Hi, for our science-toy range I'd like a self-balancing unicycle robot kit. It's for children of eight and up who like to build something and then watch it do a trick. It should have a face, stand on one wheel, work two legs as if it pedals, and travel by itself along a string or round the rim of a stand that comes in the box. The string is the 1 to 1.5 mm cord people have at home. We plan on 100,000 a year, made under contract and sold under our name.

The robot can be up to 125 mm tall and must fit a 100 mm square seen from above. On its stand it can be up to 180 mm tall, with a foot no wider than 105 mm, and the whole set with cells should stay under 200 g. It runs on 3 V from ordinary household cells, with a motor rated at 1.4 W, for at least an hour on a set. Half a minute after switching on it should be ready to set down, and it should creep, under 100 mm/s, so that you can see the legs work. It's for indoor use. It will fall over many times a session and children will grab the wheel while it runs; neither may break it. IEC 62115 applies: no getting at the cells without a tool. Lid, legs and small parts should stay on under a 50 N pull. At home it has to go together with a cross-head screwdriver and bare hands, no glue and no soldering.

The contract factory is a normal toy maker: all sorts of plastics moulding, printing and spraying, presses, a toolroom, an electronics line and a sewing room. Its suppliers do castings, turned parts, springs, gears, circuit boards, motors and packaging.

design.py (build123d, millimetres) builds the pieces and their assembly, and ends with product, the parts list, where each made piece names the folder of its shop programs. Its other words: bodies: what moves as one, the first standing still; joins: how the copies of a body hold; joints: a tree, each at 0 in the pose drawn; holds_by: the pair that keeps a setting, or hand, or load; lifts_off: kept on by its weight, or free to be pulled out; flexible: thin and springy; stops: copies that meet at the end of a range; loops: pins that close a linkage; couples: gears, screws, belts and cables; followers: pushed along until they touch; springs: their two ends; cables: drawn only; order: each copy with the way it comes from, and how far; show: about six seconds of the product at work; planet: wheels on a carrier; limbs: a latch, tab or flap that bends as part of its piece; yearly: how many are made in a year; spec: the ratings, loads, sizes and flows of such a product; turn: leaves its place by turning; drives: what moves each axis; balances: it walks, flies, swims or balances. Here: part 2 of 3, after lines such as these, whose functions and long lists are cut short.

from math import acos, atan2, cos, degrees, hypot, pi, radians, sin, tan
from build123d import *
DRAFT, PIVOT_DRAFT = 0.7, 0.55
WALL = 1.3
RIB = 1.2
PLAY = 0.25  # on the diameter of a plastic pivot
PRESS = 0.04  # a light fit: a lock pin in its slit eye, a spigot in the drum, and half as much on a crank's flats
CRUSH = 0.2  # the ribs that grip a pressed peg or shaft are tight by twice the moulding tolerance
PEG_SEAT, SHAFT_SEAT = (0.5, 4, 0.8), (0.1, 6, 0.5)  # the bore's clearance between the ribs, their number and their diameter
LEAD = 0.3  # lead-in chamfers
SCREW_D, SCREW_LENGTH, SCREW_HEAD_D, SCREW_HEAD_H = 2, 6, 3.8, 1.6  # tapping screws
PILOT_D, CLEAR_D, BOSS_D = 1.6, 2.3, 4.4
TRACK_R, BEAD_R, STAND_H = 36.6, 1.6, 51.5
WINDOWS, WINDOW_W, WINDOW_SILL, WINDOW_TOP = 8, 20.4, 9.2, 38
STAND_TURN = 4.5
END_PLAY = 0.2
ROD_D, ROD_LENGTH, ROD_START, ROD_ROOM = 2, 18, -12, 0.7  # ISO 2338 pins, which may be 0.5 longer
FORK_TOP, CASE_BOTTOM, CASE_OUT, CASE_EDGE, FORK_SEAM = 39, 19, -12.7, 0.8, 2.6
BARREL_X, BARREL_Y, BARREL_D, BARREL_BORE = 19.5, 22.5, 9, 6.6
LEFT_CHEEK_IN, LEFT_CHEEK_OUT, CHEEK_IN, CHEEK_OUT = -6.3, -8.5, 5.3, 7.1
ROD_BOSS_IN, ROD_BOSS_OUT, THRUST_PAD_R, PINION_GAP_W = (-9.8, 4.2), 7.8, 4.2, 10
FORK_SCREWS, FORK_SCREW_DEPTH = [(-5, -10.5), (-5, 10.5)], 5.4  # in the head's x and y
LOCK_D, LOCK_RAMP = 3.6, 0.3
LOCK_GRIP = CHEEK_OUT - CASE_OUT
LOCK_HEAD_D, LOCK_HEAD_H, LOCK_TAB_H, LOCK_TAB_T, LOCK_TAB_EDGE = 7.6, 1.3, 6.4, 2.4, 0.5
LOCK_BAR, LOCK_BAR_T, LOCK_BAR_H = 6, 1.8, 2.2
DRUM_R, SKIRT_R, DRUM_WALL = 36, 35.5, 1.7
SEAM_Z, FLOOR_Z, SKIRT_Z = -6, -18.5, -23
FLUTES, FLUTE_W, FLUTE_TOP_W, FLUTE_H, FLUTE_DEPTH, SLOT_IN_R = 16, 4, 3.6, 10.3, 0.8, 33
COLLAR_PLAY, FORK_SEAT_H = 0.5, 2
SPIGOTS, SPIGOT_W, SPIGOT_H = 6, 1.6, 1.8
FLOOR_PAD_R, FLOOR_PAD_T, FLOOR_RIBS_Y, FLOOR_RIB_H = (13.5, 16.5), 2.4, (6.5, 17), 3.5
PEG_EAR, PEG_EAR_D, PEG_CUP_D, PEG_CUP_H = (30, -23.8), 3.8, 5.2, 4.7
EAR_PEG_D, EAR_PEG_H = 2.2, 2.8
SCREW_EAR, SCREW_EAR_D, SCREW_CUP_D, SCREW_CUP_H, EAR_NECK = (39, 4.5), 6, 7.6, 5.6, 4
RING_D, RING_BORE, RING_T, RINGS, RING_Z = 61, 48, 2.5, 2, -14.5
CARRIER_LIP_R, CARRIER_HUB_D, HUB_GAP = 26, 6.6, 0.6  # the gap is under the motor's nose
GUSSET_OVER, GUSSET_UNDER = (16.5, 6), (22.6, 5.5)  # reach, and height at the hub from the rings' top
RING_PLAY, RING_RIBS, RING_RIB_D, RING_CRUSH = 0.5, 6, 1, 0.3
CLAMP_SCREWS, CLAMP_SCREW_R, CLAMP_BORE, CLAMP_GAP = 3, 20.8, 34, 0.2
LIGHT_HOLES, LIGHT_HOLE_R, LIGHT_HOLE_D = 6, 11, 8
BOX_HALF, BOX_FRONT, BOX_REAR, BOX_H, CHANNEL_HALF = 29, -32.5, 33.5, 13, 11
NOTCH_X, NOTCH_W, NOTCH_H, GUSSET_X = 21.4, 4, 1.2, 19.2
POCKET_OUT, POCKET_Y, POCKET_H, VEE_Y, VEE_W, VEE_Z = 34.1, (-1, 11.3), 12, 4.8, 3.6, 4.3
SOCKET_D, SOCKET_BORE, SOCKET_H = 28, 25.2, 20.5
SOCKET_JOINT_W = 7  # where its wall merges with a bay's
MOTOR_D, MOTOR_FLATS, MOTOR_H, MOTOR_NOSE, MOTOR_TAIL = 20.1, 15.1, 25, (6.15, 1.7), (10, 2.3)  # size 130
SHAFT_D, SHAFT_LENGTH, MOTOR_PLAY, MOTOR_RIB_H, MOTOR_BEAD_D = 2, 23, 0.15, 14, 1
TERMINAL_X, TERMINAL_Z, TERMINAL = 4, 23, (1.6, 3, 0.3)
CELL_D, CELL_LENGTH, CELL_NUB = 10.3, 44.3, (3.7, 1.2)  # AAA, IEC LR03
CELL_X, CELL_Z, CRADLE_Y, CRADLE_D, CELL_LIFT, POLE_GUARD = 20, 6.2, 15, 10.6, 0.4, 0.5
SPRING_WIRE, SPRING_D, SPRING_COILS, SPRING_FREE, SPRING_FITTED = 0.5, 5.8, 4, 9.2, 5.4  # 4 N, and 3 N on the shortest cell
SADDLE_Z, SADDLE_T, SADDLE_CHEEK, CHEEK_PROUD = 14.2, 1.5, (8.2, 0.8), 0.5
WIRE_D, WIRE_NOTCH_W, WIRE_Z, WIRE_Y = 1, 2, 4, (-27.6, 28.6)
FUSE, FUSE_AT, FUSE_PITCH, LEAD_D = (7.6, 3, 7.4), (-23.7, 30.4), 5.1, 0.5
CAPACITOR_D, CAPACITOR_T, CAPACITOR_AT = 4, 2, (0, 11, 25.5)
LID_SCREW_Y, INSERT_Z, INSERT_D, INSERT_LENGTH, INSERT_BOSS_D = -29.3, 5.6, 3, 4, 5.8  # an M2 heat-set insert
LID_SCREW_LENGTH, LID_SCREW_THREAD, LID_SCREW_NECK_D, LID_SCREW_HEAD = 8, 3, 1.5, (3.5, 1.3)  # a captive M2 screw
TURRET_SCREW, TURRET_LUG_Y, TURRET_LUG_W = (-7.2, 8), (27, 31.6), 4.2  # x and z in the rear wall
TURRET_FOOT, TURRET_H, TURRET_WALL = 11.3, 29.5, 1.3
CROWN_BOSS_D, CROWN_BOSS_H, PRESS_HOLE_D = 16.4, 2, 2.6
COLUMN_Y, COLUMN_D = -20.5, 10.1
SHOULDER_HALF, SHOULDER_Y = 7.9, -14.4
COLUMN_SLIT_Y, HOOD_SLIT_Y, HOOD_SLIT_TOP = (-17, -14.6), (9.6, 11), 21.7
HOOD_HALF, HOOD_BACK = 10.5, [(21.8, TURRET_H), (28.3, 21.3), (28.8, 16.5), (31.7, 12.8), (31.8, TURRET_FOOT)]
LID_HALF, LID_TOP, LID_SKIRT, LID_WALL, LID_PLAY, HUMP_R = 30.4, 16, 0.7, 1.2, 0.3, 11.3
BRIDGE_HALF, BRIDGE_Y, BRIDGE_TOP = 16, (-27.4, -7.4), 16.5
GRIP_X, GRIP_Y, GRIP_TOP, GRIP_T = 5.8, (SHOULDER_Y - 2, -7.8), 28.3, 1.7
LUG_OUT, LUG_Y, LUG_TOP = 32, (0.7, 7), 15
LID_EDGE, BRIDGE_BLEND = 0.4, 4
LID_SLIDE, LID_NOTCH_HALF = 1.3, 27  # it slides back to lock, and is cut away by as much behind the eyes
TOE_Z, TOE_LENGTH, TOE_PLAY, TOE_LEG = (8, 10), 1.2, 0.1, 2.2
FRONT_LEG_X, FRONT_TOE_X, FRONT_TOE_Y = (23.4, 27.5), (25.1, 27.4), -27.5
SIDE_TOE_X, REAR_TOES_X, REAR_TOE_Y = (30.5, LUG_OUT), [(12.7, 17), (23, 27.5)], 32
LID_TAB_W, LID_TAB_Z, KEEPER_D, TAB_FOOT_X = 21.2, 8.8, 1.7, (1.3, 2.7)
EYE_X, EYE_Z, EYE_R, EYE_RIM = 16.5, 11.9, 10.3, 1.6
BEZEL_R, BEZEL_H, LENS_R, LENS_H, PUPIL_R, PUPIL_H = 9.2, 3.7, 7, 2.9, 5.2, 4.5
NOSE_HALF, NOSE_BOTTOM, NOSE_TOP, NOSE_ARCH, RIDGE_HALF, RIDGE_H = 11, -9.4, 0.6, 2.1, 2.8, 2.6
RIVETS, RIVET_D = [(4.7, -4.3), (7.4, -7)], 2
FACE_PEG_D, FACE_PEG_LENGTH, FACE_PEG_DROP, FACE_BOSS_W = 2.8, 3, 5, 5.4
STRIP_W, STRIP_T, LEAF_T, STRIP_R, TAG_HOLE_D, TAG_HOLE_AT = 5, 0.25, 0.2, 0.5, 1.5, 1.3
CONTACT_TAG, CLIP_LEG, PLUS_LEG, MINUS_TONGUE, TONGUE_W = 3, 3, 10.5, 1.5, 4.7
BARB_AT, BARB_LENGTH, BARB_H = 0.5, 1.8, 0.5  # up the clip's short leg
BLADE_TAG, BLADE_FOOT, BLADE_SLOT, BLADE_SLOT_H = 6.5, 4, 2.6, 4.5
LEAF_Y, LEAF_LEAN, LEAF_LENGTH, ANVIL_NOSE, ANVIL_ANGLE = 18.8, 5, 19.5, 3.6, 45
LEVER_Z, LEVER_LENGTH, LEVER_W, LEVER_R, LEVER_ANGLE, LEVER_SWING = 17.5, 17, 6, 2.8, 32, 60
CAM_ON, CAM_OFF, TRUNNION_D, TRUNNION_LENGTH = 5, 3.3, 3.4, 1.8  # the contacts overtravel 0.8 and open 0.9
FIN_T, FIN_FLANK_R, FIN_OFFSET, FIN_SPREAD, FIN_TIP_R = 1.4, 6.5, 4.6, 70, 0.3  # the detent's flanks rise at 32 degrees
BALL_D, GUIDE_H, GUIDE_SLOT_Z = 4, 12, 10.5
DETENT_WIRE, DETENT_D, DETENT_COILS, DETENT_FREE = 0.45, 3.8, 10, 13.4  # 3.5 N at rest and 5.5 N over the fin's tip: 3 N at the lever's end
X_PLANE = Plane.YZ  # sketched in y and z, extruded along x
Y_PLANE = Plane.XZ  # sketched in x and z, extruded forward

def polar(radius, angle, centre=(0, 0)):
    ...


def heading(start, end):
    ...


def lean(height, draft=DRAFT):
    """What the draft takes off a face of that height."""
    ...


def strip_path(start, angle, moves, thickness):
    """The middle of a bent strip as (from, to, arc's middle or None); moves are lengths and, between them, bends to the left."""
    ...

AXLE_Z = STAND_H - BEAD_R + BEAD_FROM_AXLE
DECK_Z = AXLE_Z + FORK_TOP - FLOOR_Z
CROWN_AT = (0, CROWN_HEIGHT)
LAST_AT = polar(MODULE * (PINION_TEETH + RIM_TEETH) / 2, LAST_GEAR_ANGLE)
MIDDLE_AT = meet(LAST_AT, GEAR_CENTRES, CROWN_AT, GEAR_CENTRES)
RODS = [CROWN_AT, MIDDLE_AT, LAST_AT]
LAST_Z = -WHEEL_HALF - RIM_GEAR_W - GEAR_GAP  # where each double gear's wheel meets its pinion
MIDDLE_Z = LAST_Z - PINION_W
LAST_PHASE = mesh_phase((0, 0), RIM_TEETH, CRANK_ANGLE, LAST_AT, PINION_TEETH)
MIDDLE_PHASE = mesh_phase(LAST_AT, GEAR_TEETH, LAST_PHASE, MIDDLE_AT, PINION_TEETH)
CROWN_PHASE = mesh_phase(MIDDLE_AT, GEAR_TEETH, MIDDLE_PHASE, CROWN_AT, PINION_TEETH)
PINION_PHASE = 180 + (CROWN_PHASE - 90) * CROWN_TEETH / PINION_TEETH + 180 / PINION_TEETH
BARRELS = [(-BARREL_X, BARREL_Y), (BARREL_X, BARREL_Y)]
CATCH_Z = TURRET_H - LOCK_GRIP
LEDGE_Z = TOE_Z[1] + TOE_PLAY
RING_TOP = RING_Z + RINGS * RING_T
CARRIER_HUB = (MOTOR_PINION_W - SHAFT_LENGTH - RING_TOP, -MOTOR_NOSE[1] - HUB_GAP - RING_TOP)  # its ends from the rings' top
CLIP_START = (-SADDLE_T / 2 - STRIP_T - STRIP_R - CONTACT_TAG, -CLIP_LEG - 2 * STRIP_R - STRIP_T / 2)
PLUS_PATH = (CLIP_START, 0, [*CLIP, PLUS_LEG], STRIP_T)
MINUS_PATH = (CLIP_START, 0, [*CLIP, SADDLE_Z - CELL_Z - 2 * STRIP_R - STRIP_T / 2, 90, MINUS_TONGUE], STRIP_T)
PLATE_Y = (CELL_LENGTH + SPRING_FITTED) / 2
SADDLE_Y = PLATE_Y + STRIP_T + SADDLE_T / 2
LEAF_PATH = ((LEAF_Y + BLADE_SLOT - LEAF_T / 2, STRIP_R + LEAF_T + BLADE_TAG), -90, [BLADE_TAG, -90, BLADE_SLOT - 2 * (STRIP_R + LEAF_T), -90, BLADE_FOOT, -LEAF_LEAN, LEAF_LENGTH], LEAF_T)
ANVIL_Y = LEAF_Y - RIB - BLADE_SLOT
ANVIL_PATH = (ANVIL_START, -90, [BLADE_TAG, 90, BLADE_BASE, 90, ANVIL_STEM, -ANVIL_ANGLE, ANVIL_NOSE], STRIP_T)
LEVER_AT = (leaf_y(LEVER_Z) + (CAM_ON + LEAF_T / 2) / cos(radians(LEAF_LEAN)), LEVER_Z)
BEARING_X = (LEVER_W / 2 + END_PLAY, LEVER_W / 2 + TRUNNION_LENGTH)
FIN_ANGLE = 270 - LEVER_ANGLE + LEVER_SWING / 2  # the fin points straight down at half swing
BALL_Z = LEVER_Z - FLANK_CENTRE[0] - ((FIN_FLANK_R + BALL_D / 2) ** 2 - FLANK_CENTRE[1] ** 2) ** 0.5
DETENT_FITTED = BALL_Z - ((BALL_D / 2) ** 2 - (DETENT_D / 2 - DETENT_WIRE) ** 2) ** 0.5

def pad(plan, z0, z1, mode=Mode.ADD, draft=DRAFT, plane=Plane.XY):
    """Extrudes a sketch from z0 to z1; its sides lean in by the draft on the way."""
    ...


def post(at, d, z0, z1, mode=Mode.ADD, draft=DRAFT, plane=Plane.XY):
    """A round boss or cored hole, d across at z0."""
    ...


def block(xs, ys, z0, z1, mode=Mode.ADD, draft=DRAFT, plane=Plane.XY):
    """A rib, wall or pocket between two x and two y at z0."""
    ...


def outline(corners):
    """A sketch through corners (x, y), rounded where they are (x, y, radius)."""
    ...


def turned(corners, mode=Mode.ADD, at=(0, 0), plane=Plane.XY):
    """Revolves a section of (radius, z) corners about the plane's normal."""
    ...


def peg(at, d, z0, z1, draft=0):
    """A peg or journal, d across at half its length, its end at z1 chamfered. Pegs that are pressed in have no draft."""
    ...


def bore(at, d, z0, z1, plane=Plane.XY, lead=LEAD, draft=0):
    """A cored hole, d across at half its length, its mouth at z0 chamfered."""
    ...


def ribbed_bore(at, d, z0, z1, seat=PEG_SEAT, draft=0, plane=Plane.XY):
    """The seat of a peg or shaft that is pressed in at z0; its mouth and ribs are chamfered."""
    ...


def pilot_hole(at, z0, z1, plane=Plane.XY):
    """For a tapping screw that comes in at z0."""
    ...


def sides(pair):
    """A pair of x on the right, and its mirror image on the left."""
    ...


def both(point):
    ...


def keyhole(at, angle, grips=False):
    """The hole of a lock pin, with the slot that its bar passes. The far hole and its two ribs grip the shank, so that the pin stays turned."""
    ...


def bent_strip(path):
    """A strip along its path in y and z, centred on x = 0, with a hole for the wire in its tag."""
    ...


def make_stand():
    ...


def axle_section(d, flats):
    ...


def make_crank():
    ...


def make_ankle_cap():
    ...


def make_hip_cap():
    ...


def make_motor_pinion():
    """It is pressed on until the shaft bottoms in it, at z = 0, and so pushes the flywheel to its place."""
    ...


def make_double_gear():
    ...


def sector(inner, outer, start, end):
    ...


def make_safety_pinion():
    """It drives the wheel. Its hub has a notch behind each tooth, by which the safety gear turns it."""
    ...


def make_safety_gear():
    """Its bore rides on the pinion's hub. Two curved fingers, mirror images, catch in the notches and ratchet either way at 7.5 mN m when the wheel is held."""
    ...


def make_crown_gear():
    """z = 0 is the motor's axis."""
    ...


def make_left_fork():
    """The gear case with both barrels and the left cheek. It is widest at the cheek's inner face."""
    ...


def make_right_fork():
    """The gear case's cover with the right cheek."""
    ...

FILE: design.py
def make_lock_pin():
    """z = 0 is the underside of its head; tab and bar lie along x."""
    half, end = LOCK_HEAD_D / 2, -LOCK_GRIP - LOCK_BAR_H
    with BuildPart() as pin:
        turned([(0, end), (LOCK_D / 2 - LEAD, end), (LOCK_D / 2, end + LEAD), (LOCK_D / 2, 0), (half, 0), (half, LOCK_HEAD_H, 0.4), (0, LOCK_HEAD_H + 0.1)])
        tab = outline([(LEAD - half, 0.5), (half - LEAD, 0.5), (half - 0.1, LOCK_HEAD_H + 0.5), (half - 0.1, LOCK_TAB_H, 1.2), (0.1 - half, LOCK_TAB_H, 1.2), (0.1 - half, LOCK_HEAD_H + 0.5)])
        with BuildPart() as grip:
            pad(tab, -LOCK_TAB_T / 2, LOCK_TAB_T / 2, draft=0, plane=Y_PLANE)
            fillet([e for e in grip.edges() if abs(e.center().Y) > LEAD and e.center().Z > 1], LOCK_TAB_EDGE)
        # the bar's edges are ramps, which draw the joint tight as it turns
        ramp = LOCK_BAR_T / 2
        pad(outline([(-ramp, end), (ramp, end), (ramp, -LOCK_GRIP - LOCK_RAMP), (ramp - LOCK_RAMP, -LOCK_GRIP), (LOCK_RAMP - ramp, -LOCK_GRIP), (-ramp, -LOCK_GRIP - LOCK_RAMP)]), -LOCK_BAR / 2, LOCK_BAR / 2, draft=0, plane=X_PLANE)
    return pin.part


# ================================================================ drum and flywheel
def drum_slots(angles):
    """Arches in the skirt, from inside its wall outward."""
    top = SKIRT_Z + FLUTE_H
    arch = outline([(-FLUTE_W / 2, SKIRT_Z), (FLUTE_W / 2, SKIRT_Z), (FLUTE_TOP_W / 2, top, FLUTE_TOP_W / 2 - 0.1), (-FLUTE_TOP_W / 2, top, FLUTE_TOP_W / 2 - 0.1)])
    with BuildPart() as slots:
        for angle in angles:
            pad(arch, SLOT_IN_R, DRUM_R + 1, draft=0, plane=X_PLANE.rotated((0, 0, angle)))
    return slots.part


OPEN_SLOTS = [45, 135, 225, 315]


def ear(at, d, neck, z0, z1):
    """A boss outside the drum's wall, tied to it by a neck."""
    with BuildSketch() as plan, Locations(Location(at, heading(at, (0, 0)))):
        Circle(d / 2)
        Rectangle(hypot(*at) - DRUM_R + DRUM_WALL / 2, neck, align=(Align.MIN, Align.CENTER))
    pad(plan.sketch, z0, z1)


def make_drum():
    """The collar in its floor stands 0.25 off the flywheel's hub, and takes the blow of a fall before the motor's shaft can bend."""
    floor_top, pad_top, inner = FLOOR_Z + WALL, FLOOR_Z + FLOOR_PAD_T, SKIRT_R - DRUM_WALL
    with BuildPart() as drum:
        turned([(0, FLOOR_Z), (inner - 0.1, FLOOR_Z, 0.5), (inner, SKIRT_Z), (SKIRT_R, SKIRT_Z), (DRUM_R, SEAM_Z), (DRUM_R - DRUM_WALL, SEAM_Z), (inner + 0.1, floor_top, 0.5),
                (FLOOR_PAD_R[1], floor_top), (FLOOR_PAD_R[0], pad_top), (0, pad_top)])
        bore((0, 0), CARRIER_HUB_D + COLLAR_PLAY, pad_top, FLOOR_Z, draft=DRAFT)
        with BuildPart(mode=Mode.SUBTRACT):
            add(drum_slots([k * 360 / FLUTES for k in range(FLUTES) if k * 360 / FLUTES not in OPEN_SLOTS]))
            turned([(0, SKIRT_Z), (SKIRT_R - FLUTE_DEPTH, SKIRT_Z), (DRUM_R - FLUTE_DEPTH, SEAM_Z), (0, SEAM_Z)], Mode.SUBTRACT)
        add(drum_slots(OPEN_SLOTS), mode=Mode.SUBTRACT)
        for at in both(PEG_EAR):
            ear(at, PEG_CUP_D, PEG_EAR_D, SEAM_Z, SEAM_Z - PEG_CUP_H)
            ribbed_bore(at, EAR_PEG_D, SEAM_Z, SEAM_Z - EAR_PEG_H - 0.5)
        for at in both(SCREW_EAR):
            ear(at, SCREW_CUP_D, SCREW_EAR_D, SEAM_Z, SEAM_Z - SCREW_CUP_H)
            post(at, SCREW_HEAD_D + 0.8, SEAM_Z - SCREW_CUP_H, SEAM_Z - WALL, Mode.SUBTRACT)
            post(at, CLEAR_D, SEAM_Z - WALL, SEAM_Z, Mode.SUBTRACT, draft=0)
        # a tapered seat under the floor centres the fork without play, and ribs lead a side load on the wheel out to the skirt
        xs, y = (CASE_OUT, FORK_SEAM + WALL), BARREL_X
        for way in (-1, 1):
            block((xs[0] - RIB, xs[1] + RIB), (way * PINION_GAP_W / 2, way * (y + RIB)), FLOOR_Z, FLOOR_Z - FORK_SEAT_H)
            for rib in FLOOR_RIBS_Y:
                end = ((inner + 0.3) ** 2 - (rib - RIB / 2) ** 2) ** 0.5
                for span in ((-end, xs[0] - LEAD - 0.1), (xs[1] + LEAD + 0.1, end)):
                    block(span, (way * (rib - RIB / 2), way * (rib + RIB / 2)), FLOOR_Z, FLOOR_Z - FLOOR_RIB_H)
        block((xs[0] - LEAD, xs[1] + LEAD), (-y - LEAD, y + LEAD), FLOOR_Z - FORK_SEAT_H, FLOOR_Z, Mode.SUBTRACT, draft=degrees(atan2(LEAD, FORK_SEAT_H)))
        for at in FORK_SCREWS:
            post(at, SCREW_HEAD_D + 0.6, pad_top, floor_top, Mode.SUBTRACT)
            post(at, CLEAR_D, FLOOR_Z, floor_top, Mode.SUBTRACT, draft=0)
    return drum.part


def clamp_screws():
    return [polar(CLAMP_SCREW_R, k * 360 / CLAMP_SCREWS) for k in range(CLAMP_SCREWS)]


def carrier_gusset():
    """One of the ribs above and below the web that carry the gyroscopic moment to the hub. They are low where they would fan the air."""
    hub, middle = CARRIER_HUB_D / 2, -CLAMP_GAP - RIB / 2
    with BuildPart() as gusset:
        for (reach, height), way in ((GUSSET_OVER, 1), (GUSSET_UNDER, -1)):
            with BuildPart():
                block((hub - 1, reach), (-RIB / 2, RIB / 2), middle, way * height)
                pad(outline([(0, middle), (reach, middle), (reach, middle + way * RIB / 2), (hub, way * height), (0, way * height)]), -RIB, RIB, Mode.INTERSECT, 0, Y_PLANE)
    return gusset.part


def make_flywheel_carrier():
    """z = 0 is the top of the rings, which stand proud of the web, so that the clamp bears on them."""
    seat, depth, top, gusset = (RING_BORE - RING_PLAY) / 2, -RINGS * RING_T, -CLAMP_GAP, carrier_gusset()
    with BuildPart() as carrier:
        turned([(0, top), (seat - lean(depth), top, 0.5), (seat, depth), (CARRIER_LIP_R, depth), (CARRIER_LIP_R, depth - RIB), (seat - RIB, depth - RIB), (seat - RIB - 0.1, top - RIB, 0.4), (0, top - RIB)])
        for k in range(RING_RIBS):  # the rings are pressed over these ribs, which give alike and so centre them
            peg(polar((RING_BORE + RING_CRUSH - RING_RIB_D) / 2, (k + 0.5) * 360 / RING_RIBS), RING_RIB_D, depth, top - 0.3)
        for end in CARRIER_HUB:  # the hub sleeves the shaft from the motor's nose down through the drum's collar
            post((0, 0), CARRIER_HUB_D + 2 * lean(CARRIER_HUB[0]), top, end)
        for k in range(LIGHT_HOLES):
            add(Rot(0, 0, k * 360 / LIGHT_HOLES) * gusset)
        for at in clamp_screws():
            post(at, BOSS_D + 0.4, top - RIB, depth - 0.6)
            pilot_hole(at, top, depth - 0.6)
        for k in range(LIGHT_HOLES):
            post(polar(LIGHT_HOLE_R, (k + 0.5) * 360 / LIGHT_HOLES), LIGHT_HOLE_D, top, top - RIB, Mode.SUBTRACT, draft=0)
        ribbed_bore((0, 0), SHAFT_D, CARRIER_HUB[1], CARRIER_HUB[0], SHAFT_SEAT, PIVOT_DRAFT)
    return carrier.part


def make_flywheel_ring():
    with BuildPart() as ring:
        with BuildSketch():
            Circle(RING_D / 2)
            Circle(RING_BORE / 2, mode=Mode.SUBTRACT)
        extrude(amount=RING_T)
    return ring.part


def make_flywheel_clamp():
    with BuildPart() as clamp:
        with BuildSketch():
            Circle(CARRIER_LIP_R)
            Circle(CLAMP_BORE / 2, mode=Mode.SUBTRACT)
            with Locations(clamp_screws()):
                Circle(CLEAR_D / 2, mode=Mode.SUBTRACT)
        extrude(amount=RIB)
    return clamp.part


# ================================================================ upper housing
def lever_edge(y, angle, side):
    """The height at y of the lever's upper (1) or lower (-1) edge, when it points at that angle."""
    return LEVER_Z + (y - LEVER_AT[0]) * tan(radians(angle)) + side * LEVER_R / cos(radians(angle))


def bay_fittings():
    """What stands in the right bay: two cradles, the saddles that the contacts clip over, with cheeks for their barbs, and a boss for the goggles."""
    across, root = (CHANNEL_HALF + WALL / 2, BOX_HALF - WALL / 2), SADDLE_T / 2 + lean(SADDLE_Z)
    with BuildPart() as fittings:
        for y in (-CRADLE_Y, CRADLE_Y):
            block(across, (y - RIB / 2, y + RIB / 2), 0, CELL_Z - 1)
        post((CELL_X, CELL_Z + (CRADLE_D - CELL_D) / 2), CRADLE_D, -BOX_REAR, BOX_REAR, Mode.SUBTRACT, 0, Y_PLANE)
        for y, out in ((-SADDLE_Y, -1), (SADDLE_Y, 1)):
            wall = outline([(y - root, 0), (y + root, 0), (y + SADDLE_T / 2, SADDLE_Z, STRIP_R), (y - SADDLE_T / 2, SADDLE_Z, STRIP_R)])
            pad(wall, CELL_X - SADDLE_CHEEK[0] / 2 + 0.5, CELL_X + SADDLE_CHEEK[0] / 2 - 0.5, draft=0, plane=X_PLANE)
            for cheek in sides((STRIP_W / 2 + END_PLAY, SADDLE_CHEEK[0] / 2)):
                block((CELL_X + cheek[0], CELL_X + cheek[1]), (y - out * (root + 0.1), y + out * (root + CHEEK_PROUD)), 0, SADDLE_Z + SADDLE_CHEEK[1])
            for xs in ((across[0], CELL_X - SADDLE_CHEEK[0] / 2 + 0.5), (CELL_X + SADDLE_CHEEK[0] / 2 - 0.5, across[1])):
                block(xs, (y - SADDLE_T / 2, y + SADDLE_T / 2), 0, BOX_H - 1)
        block((EYE_X - FACE_BOSS_W / 2, EYE_X + FACE_BOSS_W / 2), (BOX_FRONT + 0.5, BOX_FRONT + FACE_PEG_LENGTH + 1), 0, EYE_Z - FACE_PEG_DROP + FACE_BOSS_W / 2)
    return fittings.part


def ledge_windows():
    """The steel that forms the ledges for the lid's front and side toes comes up through the floor."""
    with BuildPart() as windows:
        for xs in sides((FRONT_TOE_X[0] - TOE_PLAY - lean(LEDGE_Z + WALL), BOX_HALF - WALL + 0.2)):
            block(xs, (FRONT_TOE_Y - LEAD, FRONT_TOE_Y + TOE_LENGTH + LEAD - 0.05), -WALL, LEDGE_Z)
        for xs in sides((BOX_HALF + 0.2, POCKET_OUT - WALL - 0.1)):
            block(xs, (LUG_Y[1] - LEAD, POCKET_Y[1] - WALL), -WALL, LEDGE_Z)
    return windows.part


def cell_bays():
    """The right cell bay, with the ledges for the lid's toes and the two ears beside it, and its mirror image."""
    bay = (CHANNEL_HALF + WALL, BOX_HALF - WALL)
    with BuildPart() as side:
        pad(outline([(CHANNEL_HALF, BOX_FRONT), (BOX_HALF, BOX_FRONT, 0.8), (BOX_HALF, BOX_REAR, 0.8), (CHANNEL_HALF, BOX_REAR)]), -WALL, BOX_H)
        block((BOX_HALF - 0.5, POCKET_OUT), POCKET_Y, -WALL, POCKET_H)
        block(bay, (BOX_FRONT + WALL, BOX_REAR - WALL), BOX_H, 0, Mode.SUBTRACT)
        block((BOX_HALF, POCKET_OUT - WALL - lean(POCKET_H)), (POCKET_Y[0] + WALL, LUG_Y[1] + TOE_PLAY), POCKET_H, 0, Mode.SUBTRACT)
        vee = outline([(VEE_Y - VEE_W / 2, POCKET_H), (VEE_Y - VEE_W / 2 + 0.3, VEE_Z + 3.5, 12), (VEE_Y, VEE_Z - 1, 0.5), (VEE_Y + VEE_W / 2 - 0.3, VEE_Z + 3.5, 12), (VEE_Y + VEE_W / 2, POCKET_H)])
        pad(vee, POCKET_OUT - 2 * WALL, POCKET_OUT + 1, Mode.SUBTRACT, 0, X_PLANE)
        block((NOTCH_X - NOTCH_W / 2, NOTCH_X + NOTCH_W / 2), (BOX_FRONT - 1, BOX_FRONT + 1), -WALL, NOTCH_H - WALL, Mode.SUBTRACT)
        block((GUSSET_X - 1, GUSSET_X), (BOX_FRONT + 0.8, BOX_FRONT + 3.2), -WALL, SEAM_Z)
        for y in WIRE_Y:
            block((CHANNEL_HALF - 1, bay[0] + 1), (y - WIRE_NOTCH_W / 2, y + WIRE_NOTCH_W / 2), BOX_H, WIRE_Z - WIRE_D, Mode.SUBTRACT)
        add(bay_fittings())
        block((FRONT_TOE_X[0] - TOE_PLAY, BOX_HALF - WALL / 2), (FRONT_TOE_Y + TOE_PLAY, -SADDLE_Y), LEDGE_Z, BOX_H - 1)
        for xs in REAR_TOES_X:
            block((xs[0] - TOE_PLAY, xs[1]), (TOE_Z[0] - LEAD, LEDGE_Z), -BOX_REAR, -REAR_TOE_Y, Mode.SUBTRACT, 0, Y_PLANE)
        ribbed_bore((EYE_X, EYE_Z - FACE_PEG_DROP), FACE_PEG_D, -BOX_FRONT, -BOX_FRONT - FACE_PEG_LENGTH, plane=Y_PLANE)
        for end in (SEAM_Z, 0):
            ear(PEG_EAR, PEG_EAR_D, PEG_EAR_D - 1, -WALL, end)
            ear(SCREW_EAR, SCREW_EAR_D, EAR_NECK, -WALL, end)
        peg(PEG_EAR, EAR_PEG_D, SEAM_Z, SEAM_Z - EAR_PEG_H)
        pilot_hole(SCREW_EAR, SEAM_Z, 0)
        mirror(about=Plane.YZ)
    return side.part


def drum_spigot():
    """A rib inside the housing's rim, on +x, that is pressed lightly into the drum's bore."""
    fit, end = DRUM_R - DRUM_WALL + PRESS, SEAM_Z - SPIGOT_H
    with BuildPart() as spigot:
        block((fit - RIB - 0.2, DRUM_R - WALL / 2), (-SPIGOT_W / 2, SPIGOT_W / 2), -WALL, end)
        pad(outline([(0, -WALL), (DRUM_R, -WALL), (DRUM_R, SEAM_Z), (fit, SEAM_Z), (fit - 0.05, end + 2 * LEAD), (fit - LEAD - 0.1, end), (0, end)]), -SPIGOT_W, SPIGOT_W, Mode.INTERSECT, 0, Y_PLANE)
    return spigot.part


def make_housing():
    """Deck, cell bays, motor socket and switch seat in one moulding; z = 0 is the top of the deck."""
    spigot = drum_spigot()
    with BuildPart() as housing:
        turned([(0, 0), (DRUM_R, 0, 0.5), (DRUM_R, -WALL), (DRUM_R - lean(SEAM_Z), SEAM_Z), (DRUM_R - WALL, SEAM_Z), (DRUM_R - WALL - 0.1, -WALL, 0.5), (0, -WALL)])
        block((-CHANNEL_HALF - WALL / 2, CHANNEL_HALF + WALL / 2), (BOX_REAR - WALL - 2 * lean(BOX_H), BOX_REAR), -WALL, BOX_H)
        block((WALL / 2 - BOX_HALF, FUSE_AT[0] - 0.5), (FUSE_AT[1] - FUSE[1] / 2 - 0.1 - RIB, FUSE_AT[1] - FUSE[1] / 2 - 0.1), 0, FUSE[2] / 2)  # the fuse's pocket
        # the motor's socket, and the post that the turret is locked to
        post((0, 0), SOCKET_D, 0, SOCKET_H)
        post((0, COLUMN_Y), COLUMN_D + 2 * lean(TURRET_FOOT), 0, TURRET_FOOT)
        block((-WALL, WALL), (COLUMN_Y, -SOCKET_BORE / 2), 0, TURRET_FOOT - 1)
        post((0, 0), SOCKET_BORE, SOCKET_H, 0, Mode.SUBTRACT)
        for xs in sides(((MOTOR_D + MOTOR_PLAY) / 2, SOCKET_BORE / 2 + 0.5)):
            block(xs, (-RIB / 2 - 0.1, RIB / 2 + 0.1), 0, MOTOR_RIB_H)
        for ys in sides(((MOTOR_FLATS + MOTOR_PLAY) / 2, SOCKET_BORE / 2)):
            for xs in sides((TERMINAL_X - RIB / 2 - 0.1, TERMINAL_X + RIB / 2 + 0.1)):
                block(xs, ys, 0, MOTOR_RIB_H)
        for at in ((MOTOR_D - CRUSH + MOTOR_BEAD_D) / 2, 0), *((TERMINAL_X, way * (MOTOR_FLATS - CRUSH + MOTOR_BEAD_D) / 2) for way in (-1, 1)):
            for bead in both(at):  # beads on the ribs grip the can
                peg(bead, MOTOR_BEAD_D, 0, MOTOR_RIB_H)
        ribbed_bore((0, 0), MOTOR_NOSE[0], 0, -WALL, SHAFT_SEAT)
        for k in range(SPIGOTS):  # spigots centre the drum on the motor
            add(Rot(0, 0, (k + 0.5) * 360 / SPIGOTS) * spigot)
        post((0, COLUMN_Y), LOCK_BAR + 1.6, -WALL, CATCH_Z, Mode.SUBTRACT)
        pad(keyhole((0, COLUMN_Y), 90, grips=True), CATCH_Z, TURRET_FOOT, Mode.SUBTRACT, draft=0)
        post((0, LID_SCREW_Y), INSERT_BOSS_D, 0, INSERT_Z)
        block((-WALL, WALL), (LID_SCREW_Y, COLUMN_Y - COLUMN_D / 2 + 0.5), 0, INSERT_Z - LEAD)
        bore((0, LID_SCREW_Y), INSERT_D, INSERT_Z, INSERT_Z - INSERT_LENGTH - 1, lead=0.2)
        block((TURRET_SCREW[0] - 3, TURRET_SCREW[0] + 3), (TURRET_LUG_Y[1] - lean(TURRET_SCREW[1]), BOX_REAR - 0.5), 0, TURRET_FOOT - LEAD)
        post(TURRET_SCREW, CLEAR_D, -BOX_REAR, 1 - TURRET_LUG_Y[1], Mode.SUBTRACT, 0, Y_PLANE)
        # the switch: two slots for its blades, two bearings, the lever's lower stop, and the guide of its detent
        block((-STRIP_W / 2 - 1.5, STRIP_W / 2 + 1.5), (SOCKET_BORE / 2 + 0.5, LEAF_Y + BLADE_SLOT + RIB), 0, BLADE_SLOT_H)
        for y in (ANVIL_Y, LEAF_Y):
            block((-STRIP_W / 2 - END_PLAY, STRIP_W / 2 + END_PLAY), (y, y + BLADE_SLOT), BLADE_SLOT_H, 0, Mode.SUBTRACT)
        seat = (TRUNNION_D + PLAY) / 2
        along = (LEVER_AT[0] - seat - WALL, LEVER_AT[0] + seat + WALL)
        for xs in sides((BEARING_X[0] - 0.1, BEARING_X[1])):
            block(xs, along, 0, LEVER_Z + seat - 1)
        fork = outline([(LEVER_AT[0] - seat, LEVER_Z + seat), (LEVER_AT[0] - seat, LEVER_Z - seat, seat - 0.05), (LEVER_AT[0] + seat, LEVER_Z - seat, seat - 0.05), (LEVER_AT[0] + seat, LEVER_Z + seat)])
        pad(fork, -BEARING_X[1], BEARING_X[1], Mode.SUBTRACT, 0, X_PLANE)
        stop = [(y, lever_edge(y, LEVER_ANGLE - LEVER_SWING, -1)) for y in (BOX_REAR - 2 * WALL, BOX_REAR + 1)]
        pad(outline([*stop, (stop[1][0], BOX_H), (stop[0][0], BOX_H)]), -BEARING_X[0], BEARING_X[0], Mode.SUBTRACT, 0, X_PLANE)
        block((-sum(BEARING_X) / 2, sum(BEARING_X) / 2), along, 0, GUIDE_H)
        bore((0, LEVER_AT[0]), BALL_D + PLAY, GUIDE_H, 0, lead=0.2, draft=PIVOT_DRAFT)
        block((-FIN_T / 2 - END_PLAY, FIN_T / 2 + END_PLAY), along, GUIDE_H, GUIDE_SLOT_Z, Mode.SUBTRACT)
        add(cell_bays())
        for xs in sides((CHANNEL_HALF + WALL / 2, SOCKET_BORE / 2 + 0.5)):
            block(xs, (-SOCKET_JOINT_W / 2, SOCKET_JOINT_W / 2), 0, BOX_H)
        add(ledge_windows(), mode=Mode.SUBTRACT)
        for way in (-1, 1):  # guards beside each plus contact keep a reversed cell off it
            for xs in sides((STRIP_W / 2 + END_PLAY, SADDLE_CHEEK[0] / 2)):
                block([way * CELL_X + x for x in xs], (-way * SADDLE_Y, way * (POLE_GUARD - PLATE_Y)), 0, CELL_Z + CELL_D / 2)
    return housing.part


# ================================================================ turret and lid
def turret_plan(inset=0):
    """Round over the motor, with the lock pin's column in front and the switch's hood behind."""
    with BuildSketch() as plan:
        Circle(SOCKET_D / 2 - inset)
        with Locations((0, COLUMN_Y)):
            Circle(COLUMN_D / 2 - inset)
        Rectangle(COLUMN_D - 2 * inset, -COLUMN_Y, align=(Align.CENTER, Align.MAX))
        Rectangle(2 * (SHOULDER_HALF - inset), -SHOULDER_Y - inset, align=(Align.CENTER, Align.MAX))
        Rectangle(2 * (HOOD_HALF - inset), BOX_REAR + 1, align=(Align.CENTER, Align.MIN))
    return plan.sketch


def turret_form(inset=0):
    """The turret's outside or, with its wall as inset, the room in it."""
    top, back = TURRET_H - inset, [(y - 1.2 * inset, z - (inset if z > TURRET_FOOT else 0) / 2) for y, z in HOOD_BACK]
    with BuildPart() as form:
        pad(turret_plan(inset), TURRET_FOOT, top)
        pad(outline([*back, (2 * BOX_REAR, TURRET_FOOT), (2 * BOX_REAR, back[0][1])]), -SOCKET_D, SOCKET_D, Mode.SUBTRACT, 0, X_PLANE)
        post((0, 0), CROWN_BOSS_D - 2 * inset, top, top + CROWN_BOSS_H)
    return form.part


def turret_reliefs():
    """Open from below: where the socket and the lever's bearings stand, the slits before and behind the socket, and the lever's slot, whose top is its upper stop."""
    ys = (LEVER_AT[0] - 1, BOX_REAR)
    with BuildPart() as reliefs:
        post((0, 0), SOCKET_D + 0.4, TURRET_FOOT, SOCKET_H)
        block((-COLUMN_D / 2 - 0.3, COLUMN_D / 2 + 0.3), COLUMN_SLIT_Y, TURRET_FOOT, SOCKET_H)
        block((-HOOD_HALF - 0.3, HOOD_HALF + 0.3), HOOD_SLIT_Y, TURRET_FOOT, HOOD_SLIT_TOP)
        block((-BEARING_X[1] - 0.1, BEARING_X[1] + 0.1), (LEVER_AT[0], BOX_REAR), TURRET_FOOT, LEVER_Z + TRUNNION_D / 2 - 0.5)
        pad(outline([(ys[0], TURRET_FOOT), (ys[1], TURRET_FOOT), *((y, lever_edge(y, LEVER_ANGLE, 1)) for y in reversed(ys))]), -BEARING_X[0] - 0.2, BEARING_X[0] + 0.2, draft=0, plane=X_PLANE)
    return reliefs.part

def make_turret():
    outside, roof = turret_form(), TURRET_H - TURRET_WALL
    with BuildPart() as turret:
        add(outside)
        fillet(turret.edges().group_by(Axis.Z)[-1], 0.4)
        add(turret_form(TURRET_WALL), mode=Mode.SUBTRACT)
        # a collar holds the motor down, and its ribs centre the motor's tail
        post((0, 0), CROWN_BOSS_D, roof, MOTOR_H)
        post((0, 0), CROWN_BOSS_D - 2 * TURRET_WALL + lean(roof - MOTOR_H), MOTOR_H, roof, Mode.SUBTRACT)
        for span in sides(((MOTOR_TAIL[0] + MOTOR_PLAY) / 2, CROWN_BOSS_D / 2 - 0.8)):
            block(span, (-RIB / 2, RIB / 2), roof + CROWN_BOSS_H, MOTOR_H)
            block((-RIB / 2, RIB / 2), span, roof + CROWN_BOSS_H, MOTOR_H)
        with BuildPart():  # keepers over the lever's trunnions
            for xs in sides((BEARING_X[0] + 0.2, BEARING_X[1])):
                block(xs, (LEVER_AT[0] - TRUNNION_D / 2, LEVER_AT[0] + TRUNNION_D / 2 + LEAD), roof, LEVER_Z + (TRUNNION_D + PLAY) / 2)
            add(outside, mode=Mode.INTERSECT)
        add(turret_reliefs(), mode=Mode.SUBTRACT)
        with BuildPart():  # the lug for the screw through the housing's rear wall
            (x, z), more = TURRET_SCREW, lean(roof - TURRET_SCREW[1])
            block((x - TURRET_LUG_W / 2 - more, x + TURRET_LUG_W / 2 + more), (TURRET_LUG_Y[0] - more, TURRET_LUG_Y[1] + more), roof, z - BOSS_D / 2)
            slope = [(y - LEAD, height) for y, height in HOOD_BACK[:3]] + [(HOOD_BACK[3][0], TURRET_FOOT + 1)]
            pad(outline([*slope, (BOX_REAR, slope[-1][1]), (BOX_REAR, TURRET_H)]), -SOCKET_D, SOCKET_D, Mode.SUBTRACT, 0, X_PLANE)
        pilot_hole(TURRET_SCREW, -TURRET_LUG_Y[1] - 0.05, 0.1 - TURRET_LUG_Y[0], Y_PLANE)
        pad(keyhole((0, COLUMN_Y), 90), roof, TURRET_H, Mode.SUBTRACT, draft=0)
        post((0, 0), PRESS_HOLE_D, roof, TURRET_H + CROWN_BOSS_H, Mode.SUBTRACT, draft=0)  # the shaft is backed here when the flywheel is pressed on
    return turret.part


def lid_form(inset=0):
    """The lid's outside or, with its wall as inset, the room under it."""
    half, front, rear, corner = LID_HALF - inset, BOX_FRONT + 0.1 + inset, BOX_REAR - inset, 0.9
    notch = [(LID_NOTCH_HALF + inset, front + LID_SLIDE), (LID_NOTCH_HALF + inset, front)]
    right = [*notch, (half - corner, front), (half, front + corner)] if not inset else [(half, front + LID_SLIDE)]
    right += [(half, rear - corner), (half - corner, rear)]
    with BuildPart() as form:
        for way in (-1, 1):
            post((way * CELL_X, CELL_Z), 2 * (HUMP_R - inset), -BOX_REAR - 1, -BOX_FRONT + 1, draft=0, plane=Y_PLANE)
            block((way * CELL_X, way * (LID_HALF + 1)), (BOX_FRONT - 1, BOX_REAR + 1), BOX_H, LID_TOP - inset, draft=0)
        block((-BRIDGE_HALF, BRIDGE_HALF), (BRIDGE_Y[0] + 1.5 * inset, BRIDGE_Y[1] - inset), BOX_H, BRIDGE_TOP - inset)
        pad(outline(right + [(-x, y) for x, y in reversed(right)]), BOX_H, GRIP_TOP, Mode.INTERSECT)
    return form.part


def toe(xs, y):
    """It points rearward from a leg whose back is at y; its tip has a lead-in."""
    (low, high), tip = TOE_Z, y + TOE_LENGTH
    pad(outline([(y - 1, low), (tip, low), (tip, high - LEAD), (tip - LEAD, high), (y - 1, high)]), *xs, draft=0, plane=X_PLANE)


def lid_toes():
    """Four toes under each wing slide beneath ledges of the housing: one in front, one on the lug and two through the rear wall."""
    roof, skirt = CELL_Z + HUMP_R, BOX_H - LID_SKIRT
    with BuildPart() as toes:
        block(FRONT_LEG_X, (FRONT_TOE_Y - TOE_LEG, FRONT_TOE_Y), roof, TOE_Z[0])
        block(FRONT_LEG_X, (BOX_FRONT, FRONT_TOE_Y), roof, BOX_H)
        block((FRONT_TOE_X[0] - 2 * LEAD, FRONT_LEG_X[1]), (FRONT_TOE_Y - TOE_LEG, FRONT_TOE_Y + TOE_LENGTH + LEAD), roof, skirt)
        for xs in REAR_TOES_X:
            block(xs, (REAR_TOE_Y - TOE_LEG, REAR_TOE_Y + 0.1), roof, TOE_Z[0])
            block(xs, (REAR_TOE_Y - TOE_LEG, BOX_REAR), roof, BOX_H)
        with BuildPart(mode=Mode.INTERSECT):
            add(lid_form(LID_WALL / 2))
            block((0, LID_HALF), (BOX_FRONT, BOX_REAR), 0, BOX_H, draft=0)
        block(SIDE_TOE_X, (LUG_Y[0] + LID_SLIDE, LUG_Y[1]), skirt, TOE_Z[0])
        toe(FRONT_TOE_X, FRONT_TOE_Y)
        for (left, right), y in ((SIDE_TOE_X, LUG_Y[1]), *((xs, REAR_TOE_Y) for xs in REAR_TOES_X)):
            toe((left + 0.15, right - 0.15), y)
        mirror(about=Plane.YZ)
    return toes.part


def make_lid():
    """It is set down round the turret and slid back until its toes lock; the screw then keeps it from sliding."""
    wall, tab_top, tab_front = BRIDGE_Y[0], LID_TAB_Z + LID_WALL, BOX_FRONT + 0.1 + LID_SLIDE
    with BuildPart() as lid:
        add(lid_form())
        fillet([e for e in lid.edges() if abs(e.center().X) > LID_HALF - 1 and abs(e.center().Z - LID_TOP) < 0.01], LID_EDGE)
        bridge = lid.edges().filter_by_position(Axis.Z, BRIDGE_TOP - 0.01, BRIDGE_TOP + 0.01).filter_by_position(Axis.X, -BRIDGE_HALF, BRIDGE_HALF)
        fillet(bridge.filter_by(Axis.Y), BRIDGE_BLEND)
        add(lid_form(LID_WALL), mode=Mode.SUBTRACT)
        # two finger grips hug the turret
        with BuildSketch() as grips:
            add(turret_plan(-LID_PLAY - GRIP_T))
            Rectangle(2 * GRIP_X, 4 * BOX_REAR, mode=Mode.SUBTRACT)
            with Locations((0, sum(GRIP_Y) / 2)):
                Rectangle(2 * BRIDGE_HALF, GRIP_Y[1] - GRIP_Y[0], mode=Mode.INTERSECT)
        pad(grips.sketch, BRIDGE_TOP - LID_WALL, GRIP_TOP)
        inset = -LID_PLAY - lean(GRIP_TOP - BOX_H)
        with BuildSketch() as opening:  # drawn out behind the turret's round by the slide
            add(turret_plan(inset))
            SlotCenterPoint((0, LID_SLIDE / 2), (0, LID_SLIDE), SOCKET_D - 2 * inset)
        pad(opening.sketch, GRIP_TOP, BOX_H, Mode.SUBTRACT)
        top = lid.edges().group_by(Axis.Z)[-1].filter_by(GeomType.LINE)
        fillet([*top.group_by(Axis.Y)[-1], *top.group_by(lambda edge: round(abs(edge.center().X), 2))[0]], RIB)
        for skirt, lug, rib in zip(sides((LID_HALF - LID_WALL, LID_HALF)), sides((LID_HALF - LID_WALL, LUG_OUT)), sides((CELL_X - 3, CELL_X + 3))):
            block(skirt, (BOX_FRONT + 1, BOX_REAR - 0.9), BOX_H, BOX_H - LID_SKIRT)
            with BuildPart() as knob:
                for end in (LUG_TOP, BOX_H - LID_SKIRT):
                    block(lug, LUG_Y, BOX_H, end)
                fillet(knob.edges().group_by(Axis.Z)[-1].sort_by(lambda edge: abs(edge.center().X))[1:], LID_EDGE)
            for y in (-CRADLE_Y, CRADLE_Y):  # ribs keep the cells in their cradles
                block(rib, (y - RIB / 2, y + RIB / 2), CELL_Z + HUMP_R - LID_WALL + 0.2, CELL_Z + CELL_D / 2 + CELL_LIFT)
        add(lid_toes())
        # an apron closes the well behind the goggles
        side_view = [(wall, BOX_H), (wall - 0.05, tab_top), (tab_front, tab_top), (tab_front, LID_TAB_Z), (wall + LID_WALL, LID_TAB_Z, 0.6), (wall + LID_WALL + 0.1, BOX_H)]
        pad(outline(side_view), -LID_TAB_W / 2, LID_TAB_W / 2, draft=0, plane=X_PLANE)
        # the screw's neck runs in a hole that its thread can't fall through; undone, the thread lies between two feet
        for xs in sides(TAB_FOOT_X):
            block(xs, (tab_front, 2 * LID_SCREW_Y - tab_front), LID_TAB_Z, INSERT_Z)
        post((0, LID_SCREW_Y), KEEPER_D, LID_TAB_Z, tab_top, Mode.SUBTRACT, draft=0)
    return lid.part


def make_goggles():
    """Their origin is between the eyes, on their back."""
    with BuildPart() as goggles:
        with BuildSketch() as nose:
            add(outline([(-NOSE_HALF, NOSE_BOTTOM), (NOSE_HALF, NOSE_BOTTOM), (NOSE_HALF, NOSE_TOP), (-NOSE_HALF, NOSE_TOP)]))
            with BuildLine():
                ThreePointArc((-1.5 * RIDGE_HALF, NOSE_TOP), (0, NOSE_ARCH), (1.5 * RIDGE_HALF, NOSE_TOP))
                Line((-1.5 * RIDGE_HALF, NOSE_TOP), (1.5 * RIDGE_HALF, NOSE_TOP))
            make_face()
        pad(nose.sketch, 0, RIDGE_H)
        pad(outline([(-NOSE_HALF, 0), (NOSE_HALF, 0), (NOSE_HALF, RIB), (RIDGE_HALF + 3, WALL), (RIDGE_HALF, RIDGE_H), (-RIDGE_HALF, RIDGE_H), (-RIDGE_HALF - 3, WALL), (-NOSE_HALF, RIB)]), -EYE_R, EYE_R, Mode.INTERSECT, 0, Y_PLANE)
        for rivet in RIVETS:
            for at in both(rivet):
                turned([(0, 0.5), (RIVET_D / 2, 0.5), (RIVET_D / 2, RIDGE_H - 0.2, 0.5), (0, RIDGE_H - 0.2)], at=at)
        with BuildPart(mode=Mode.PRIVATE) as eye:
            with BuildSketch(Plane.XZ) as section:
                with BuildLine():
                    Polyline((0, PUPIL_H), (0, 0), (EYE_R, 0), (EYE_R - 0.1, EYE_RIM), (BEZEL_R, BEZEL_H), (BEZEL_R - 0.4, BEZEL_H), (LENS_R, LENS_H), (PUPIL_R, LENS_H + 0.3))
                    TangentArc((0, PUPIL_H), (PUPIL_R, LENS_H + 0.3), tangent=(1, 0))
                make_face()
            revolve(section.sketch, Axis.Z)
        for at in both((EYE_X, 0)):
            add(Pos(*at) * eye.part)
            turned([(0, 0), (EYE_R - WALL, 0), (EYE_R - WALL - 0.6, LENS_H - RIB), (PUPIL_R, LENS_H - RIB), (0, PUPIL_H - WALL)], Mode.SUBTRACT, at)
            peg((at[0], -FACE_PEG_DROP), FACE_PEG_D, LENS_H - 0.3, -FACE_PEG_LENGTH)
    return goggles.part


# ================================================================ switch and contacts
def make_switch_lever():
    """Its origin is its pivot and it points along +x. Two flats of its cam lie on the leaf in turn, and the detent's ball rides over the fin under it."""
    on = 180 - LEAF_LEAN - LEVER_ANGLE
    swing = radians(LEVER_SWING)
    on_foot, off_foot = polar(CAM_ON, on), polar(CAM_OFF, on + LEVER_SWING)
    corner = polar((CAM_OFF - CAM_ON * cos(swing)) / sin(swing), on + 90, on_foot)
    with BuildPart() as lever:
        with BuildSketch() as plan:
            add(outline([(0, LEVER_R), polar(1, on - 90, on_foot), (*corner, 0.4), polar(1, on + LEVER_SWING + 90, off_foot), (0, -LEVER_R), (LEVER_LENGTH, -LEVER_R), (LEVER_LENGTH, LEVER_R)]))
            with Locations((LEVER_LENGTH, 0)):
                Circle(LEVER_R)
                Circle(LEVER_R - RIB, mode=Mode.SUBTRACT)
        with BuildSketch() as pocket:  # cored from both sides down to a web
            SlotCenterPoint((LEVER_LENGTH / 2, 0), (LEVER_LENGTH - 2 * LEVER_R + RIB, 0), 2 * (LEVER_R - RIB))
        with BuildSketch() as fin:
            add(sector(1, 2 * FIN_FLANK_R, FIN_ANGLE - 90, FIN_ANGLE + 90))
            for way in (-1, 1):
                with Locations(polar(FIN_OFFSET, FIN_ANGLE + way * FIN_SPREAD)):
                    Circle(FIN_FLANK_R, mode=Mode.INTERSECT)
            fillet(fin.vertices().sort_by(Axis.Y)[0], FIN_TIP_R)
        pad(fin.sketch, -FIN_T / 2, FIN_T / 2, draft=0)
        for way in (-1, 1):
            pad(plan.sketch, 0, way * LEVER_W / 2)
            peg((0, 0), TRUNNION_D, 0, way * BEARING_X[1])
        for way in (-1, 1):
            post((0, 0), TRUNNION_D - 1.8, way * BEARING_X[1], way * RIB / 2, Mode.SUBTRACT)
            pad(pocket.sketch, way * LEVER_W / 2, way * RIB / 2, Mode.SUBTRACT)
    return lever.part


def barbed_clip(path):
    """It clips over its saddle, whose top is its origin. Two barbs on its short leg bite into the cheeks, and its tag stands out free of the plastic."""
    foot = BARB_AT - STRIP_R - CLIP_LEG
    with BuildPart() as clip:
        add(bent_strip(path))
        for edge, tip in sides((STRIP_W / 2, STRIP_W / 2 + BARB_H)):
            pad(outline([(edge, foot), (tip, foot + BARB_LENGTH), (edge, foot + BARB_LENGTH)]), SADDLE_T / 2, SADDLE_T / 2 + STRIP_T, draft=0, plane=Y_PLANE)
    return clip.part


def make_plus_contact():
    """Its long leg faces the cell on +y."""
    return barbed_clip(PLUS_PATH)


def make_minus_contact():
    """Its tongue is narrowed and pointed; the spring's end coil goes over it and is soldered."""
    (_, bend), _, _ = strip_path(*MINUS_PATH)[-2]
    end = strip_path(*MINUS_PATH)[-1][1][0]
    with BuildPart() as contact:
        add(barbed_clip(MINUS_PATH))
        for way in (-1, 1):
            side = [(TONGUE_W / 2, 0), (STRIP_W, 0), (STRIP_W, end), (TONGUE_W / 2 - 2 * LEAD, end), (TONGUE_W / 2, end - 2 * LEAD)]
            pad(outline([(way * x, y) for x, y in side]), bend + LEAD, -SADDLE_Z, Mode.SUBTRACT, draft=0)
    return contact.part


def coil(d, wire, length):
    with BuildPart() as spring:
        with BuildSketch():
            Circle(d / 2)
            Circle(d / 2 - wire, mode=Mode.SUBTRACT)
        extrude(amount=length)
    return spring.part


def make_cell_spring():
    return coil(SPRING_D, SPRING_WIRE, SPRING_FITTED)


def make_detent_spring():
    return coil(DETENT_D, DETENT_WIRE, DETENT_FITTED)


def make_switch_leaf():
    return bent_strip(LEAF_PATH)


def make_switch_contact():
    return bent_strip(ANVIL_PATH)


# ================================================================ bought parts
def make_motor():
    with BuildPart() as motor:
        pad(axle_section(MOTOR_D, MOTOR_FLATS), 0, MOTOR_H, draft=0)
        post((0, 0), MOTOR_NOSE[0], 0, -MOTOR_NOSE[1], draft=0)
        post((0, 0), MOTOR_TAIL[0], MOTOR_H, MOTOR_H + MOTOR_TAIL[1], draft=0)
        for xs in sides((TERMINAL_X - TERMINAL[0] / 2, TERMINAL_X + TERMINAL[0] / 2)):
            block(xs, (MOTOR_FLATS / 2, MOTOR_FLATS / 2 + TERMINAL[1]), TERMINAL_Z - TERMINAL[2], TERMINAL_Z, draft=0)
        post((0, 0), SHAFT_D + 0.04, -MOTOR_NOSE[1], MOTOR_H + MOTOR_TAIL[1], Mode.SUBTRACT, draft=0)
        post((0, 0), MOTOR_FLATS - 2, 2, MOTOR_H - 5, Mode.SUBTRACT, draft=0)
    return motor.part


def make_motor_rotor():
    with BuildPart() as rotor:
        peg((0, 0), SHAFT_D, MOTOR_H + MOTOR_TAIL[1], -SHAFT_LENGTH)
        post((0, 0), MOTOR_FLATS - 2.6, 2.05, MOTOR_H - 5.05, draft=0)
    return rotor.part


def make_cell():
    body = CELL_LENGTH - CELL_NUB[1]
    with BuildPart() as cell:
        turned([(0, 0), (CELL_D / 2, 0, 0.5), (CELL_D / 2, body, 0.5), (CELL_NUB[0] / 2, body), (CELL_NUB[0] / 2, CELL_LENGTH), (0, CELL_LENGTH)])
    return cell.part


def make_rod():
    with BuildPart() as rod:
        Cylinder(ROD_D / 2, ROD_LENGTH, align=(Align.CENTER, Align.CENTER, Align.MIN))
        chamfer(rod.edges().filter_by(GeomType.CIRCLE), 0.2)
    return rod.part


def pan_head_screw(shank, head_d, head_h):
    """The shank is a section from the tip up to the head."""
    with BuildPart() as screw:
        turned([*shank, (head_d / 2, 0), (head_d / 2, head_h, 0.7), (0, head_h)])
        for size in ((2, 0.5), (0.5, 2)):
            with Locations((0, 0, head_h)):
                Box(*size, 2, mode=Mode.SUBTRACT)
    return screw.part


def make_screw():
    return pan_head_screw([(0, -SCREW_LENGTH), (0.2, -SCREW_LENGTH), (SCREW_D / 2, 0.8 * SCREW_D - SCREW_LENGTH), (SCREW_D / 2, 0)], SCREW_HEAD_D, SCREW_HEAD_H)


def make_lid_screw():
    """Its thread is wound through the lid's hole once, and keeps it there."""
    tip, neck, major = -LID_SCREW_LENGTH, LID_SCREW_NECK_D / 2, SCREW_D / 2
    return pan_head_screw([(0, tip), (neck, tip), (major, tip + major - neck), (major, tip + LID_SCREW_THREAD), (neck, tip + LID_SCREW_THREAD), (neck, 0)], *LID_SCREW_HEAD)


def make_insert():
    with BuildPart() as insert:
        post((0, 0), INSERT_D, 0, -INSERT_LENGTH, draft=0)
        post((0, 0), SCREW_D, 0, -INSERT_LENGTH, Mode.SUBTRACT, draft=0)
    return insert.part


def make_ball():
    with BuildPart() as ball:
        Sphere(BALL_D / 2)
    return ball.part


def wire_lead(*points):
    with BuildPart() as lead:
        with BuildLine() as run:
            FilletPolyline(*points, radius=LEAD_D) if len(points) > 2 else Line(*points)
        with BuildSketch(Plane(points[0], z_dir=Vector(points[1]) - Vector(points[0]))):
            Circle(LEAD_D / 2)
        sweep(path=run.wire())
    return lead.part


TAG_Y, TAG_Z = SADDLE_Y - CLIP_START[0] - TAG_HOLE_AT, SADDLE_Z + CLIP_START[1]  # the holes in the contacts' tags
FUSE_LEADS_Z = [(FUSE[2] - FUSE_PITCH) / 2, (FUSE[2] + FUSE_PITCH) / 2]
FUSE_END = FUSE[0] / 2 + 3.5


def make_fuse():
    """It stands on edge; its upper lead is bent to lie under the tag of the plus contact."""
    bend, tag = FUSE[0] / 2 + 1.5, TAG_Z - (STRIP_T + LEAD_D) / 2
    with BuildPart() as fuse:
        Box(*FUSE, align=(Align.CENTER, Align.CENTER, Align.MIN))
        fillet(fuse.edges(), 1)
        add(wire_lead((0, 0, FUSE_LEADS_Z[0]), (FUSE_END, 0, FUSE_LEADS_Z[0])))
        add(wire_lead((0, 0, FUSE_LEADS_Z[1]), (bend, 0, FUSE_LEADS_Z[1]), (bend, 0, tag), (bend, TAG_Y - 1 - FUSE_AT[1], tag)))
    return fuse.part


def make_capacitor():
    """Its leads lie on the motor's terminals."""
    drop, back = TERMINAL_Z + LEAD_D / 2 - CAPACITOR_AT[2], MOTOR_FLATS / 2 + 1 - CAPACITOR_AT[1]
    with BuildPart() as capacitor:
        Cylinder(CAPACITOR_D / 2, CAPACITOR_T, rotation=(90, 0, 0))
        fillet(capacitor.edges().filter_by(GeomType.CIRCLE), 0.6)
        for way in (-1, 1):
            add(wire_lead((way, 0, -0.5), (way * TERMINAL_X, 0, drop), (way * TERMINAL_X, back, drop)))
    return capacitor.part


# ================================================================ assembly
HEAD = Location((0, 0, DECK_Z))
FORK = Location((0, 0, AXLE_Z)) * X_PLANE.location
OVER = Rot(180, 0, 0)


def on_fork(at, z=0, turn=0):
    return FORK * Location((*at, z), (0, 0, turn))


def fork_point(at, x=0):
    return [x, at[0], AXLE_Z + at[1]]


def head_point(x, y, z):
    return [x, y, DECK_Z + z]


if __name__ == "__main__":
    screw, rod, lock_pin, crank, ring = make_screw(), make_rod(), make_lock_pin(), make_crank(), make_flywheel_ring()
    hip_cap, ankle_cap, cell, spring, plus, minus = make_hip_cap(), make_ankle_cap(), make_cell(), make_cell_spring(), make_plus_contact(), make_minus_contact()
    assembly = Compound(children=[
        Location((TRACK_R, 0, 0), (0, 0, STAND_TURN + 180 / WINDOWS)) * make_stand(),  # Stand-1
        HEAD * make_housing(),  # Housing-1
        HEAD * make_drum(),  # Drum-1
        HEAD * make_turret(),  # Turret-1
        HEAD * make_lid(),  # Lid-1
        HEAD * Pos(0, BOX_FRONT, EYE_Z) * Y_PLANE.location * make_goggles(),  # Goggles-1
        HEAD * Pos(0, COLUMN_Y, TURRET_H) * lock_pin,  # Lock pin-1
        *[on_fork(at, CHEEK_OUT, 90) * lock_pin for at in BARRELS],  # Lock pin
        HEAD * X_PLANE.location * Location(LEVER_AT, LEVER_ANGLE) * make_switch_lever(),  # Switch lever-1
        HEAD * Pos(0, LEVER_AT[0], BALL_Z) * make_ball(),  # Detent ball-1
        HEAD * Pos(0, LEVER_AT[0], 0) * make_detent_spring(),  # Detent spring-1
        HEAD * make_switch_leaf(),  # Switch leaf-1
        HEAD * make_switch_contact(),  # Switch contact-1
        *[HEAD * Location((way * CELL_X, -way * SADDLE_Y, SADDLE_Z), (0, 0, 90 - way * 90)) * plus for way in (-1, 1)],  # Plus contact
        *[HEAD * Location((way * CELL_X, way * SADDLE_Y, SADDLE_Z), (0, 0, 90 + way * 90)) * minus for way in (-1, 1)],  # Minus contact
        *[HEAD * Location((way * CELL_X, way * PLATE_Y, CELL_Z), (way * 90, 0, 0)) * spring for way in (-1, 1)],  # Cell spring
        *[HEAD * Location((way * CELL_X, way * (PLATE_Y - SPRING_FITTED), CELL_Z), (way * 90, 0, 0)) * cell for way in (-1, 1)],  # Cell
        HEAD * Pos(*FUSE_AT) * make_fuse(),  # Fuse-1
        HEAD * Pos(*CAPACITOR_AT) * make_capacitor(),  # Capacitor-1
        HEAD * make_motor(),  # Motor-1
        HEAD * make_motor_rotor(),  # Motor rotor-1
        HEAD * Pos(0, 0, RING_TOP) * make_flywheel_carrier(),  # Flywheel carrier-1
        *[HEAD * Pos(0, 0, RING_Z + k * RING_T) * ring for k in range(RINGS)],  # Flywheel ring
        HEAD * Pos(0, 0, RING_TOP) * make_flywheel_clamp(),  # Flywheel clamp-1
        HEAD * Location((0, 0, -SHAFT_LENGTH), (0, 0, PINION_PHASE)) * make_motor_pinion(),  # Motor pinion-1
        FORK * make_left_fork(),  # Left fork-1
        FORK * make_right_fork(),  # Right fork-1
        on_fork(CROWN_AT, 0, CROWN_PHASE) * make_crown_gear(),  # Crown gear-1
        on_fork(MIDDLE_AT, MIDDLE_Z, MIDDLE_PHASE) * make_double_gear(),  # Double gear-1
        on_fork(LAST_AT, LAST_Z, LAST_PHASE) * make_safety_gear(),  # Safety gear-1
        on_fork(LAST_AT, LAST_Z, LAST_PHASE) * make_safety_pinion(),  # Safety pinion-1
        *[on_fork(at, ROD_START) * rod for at in RODS],  # Gear rod
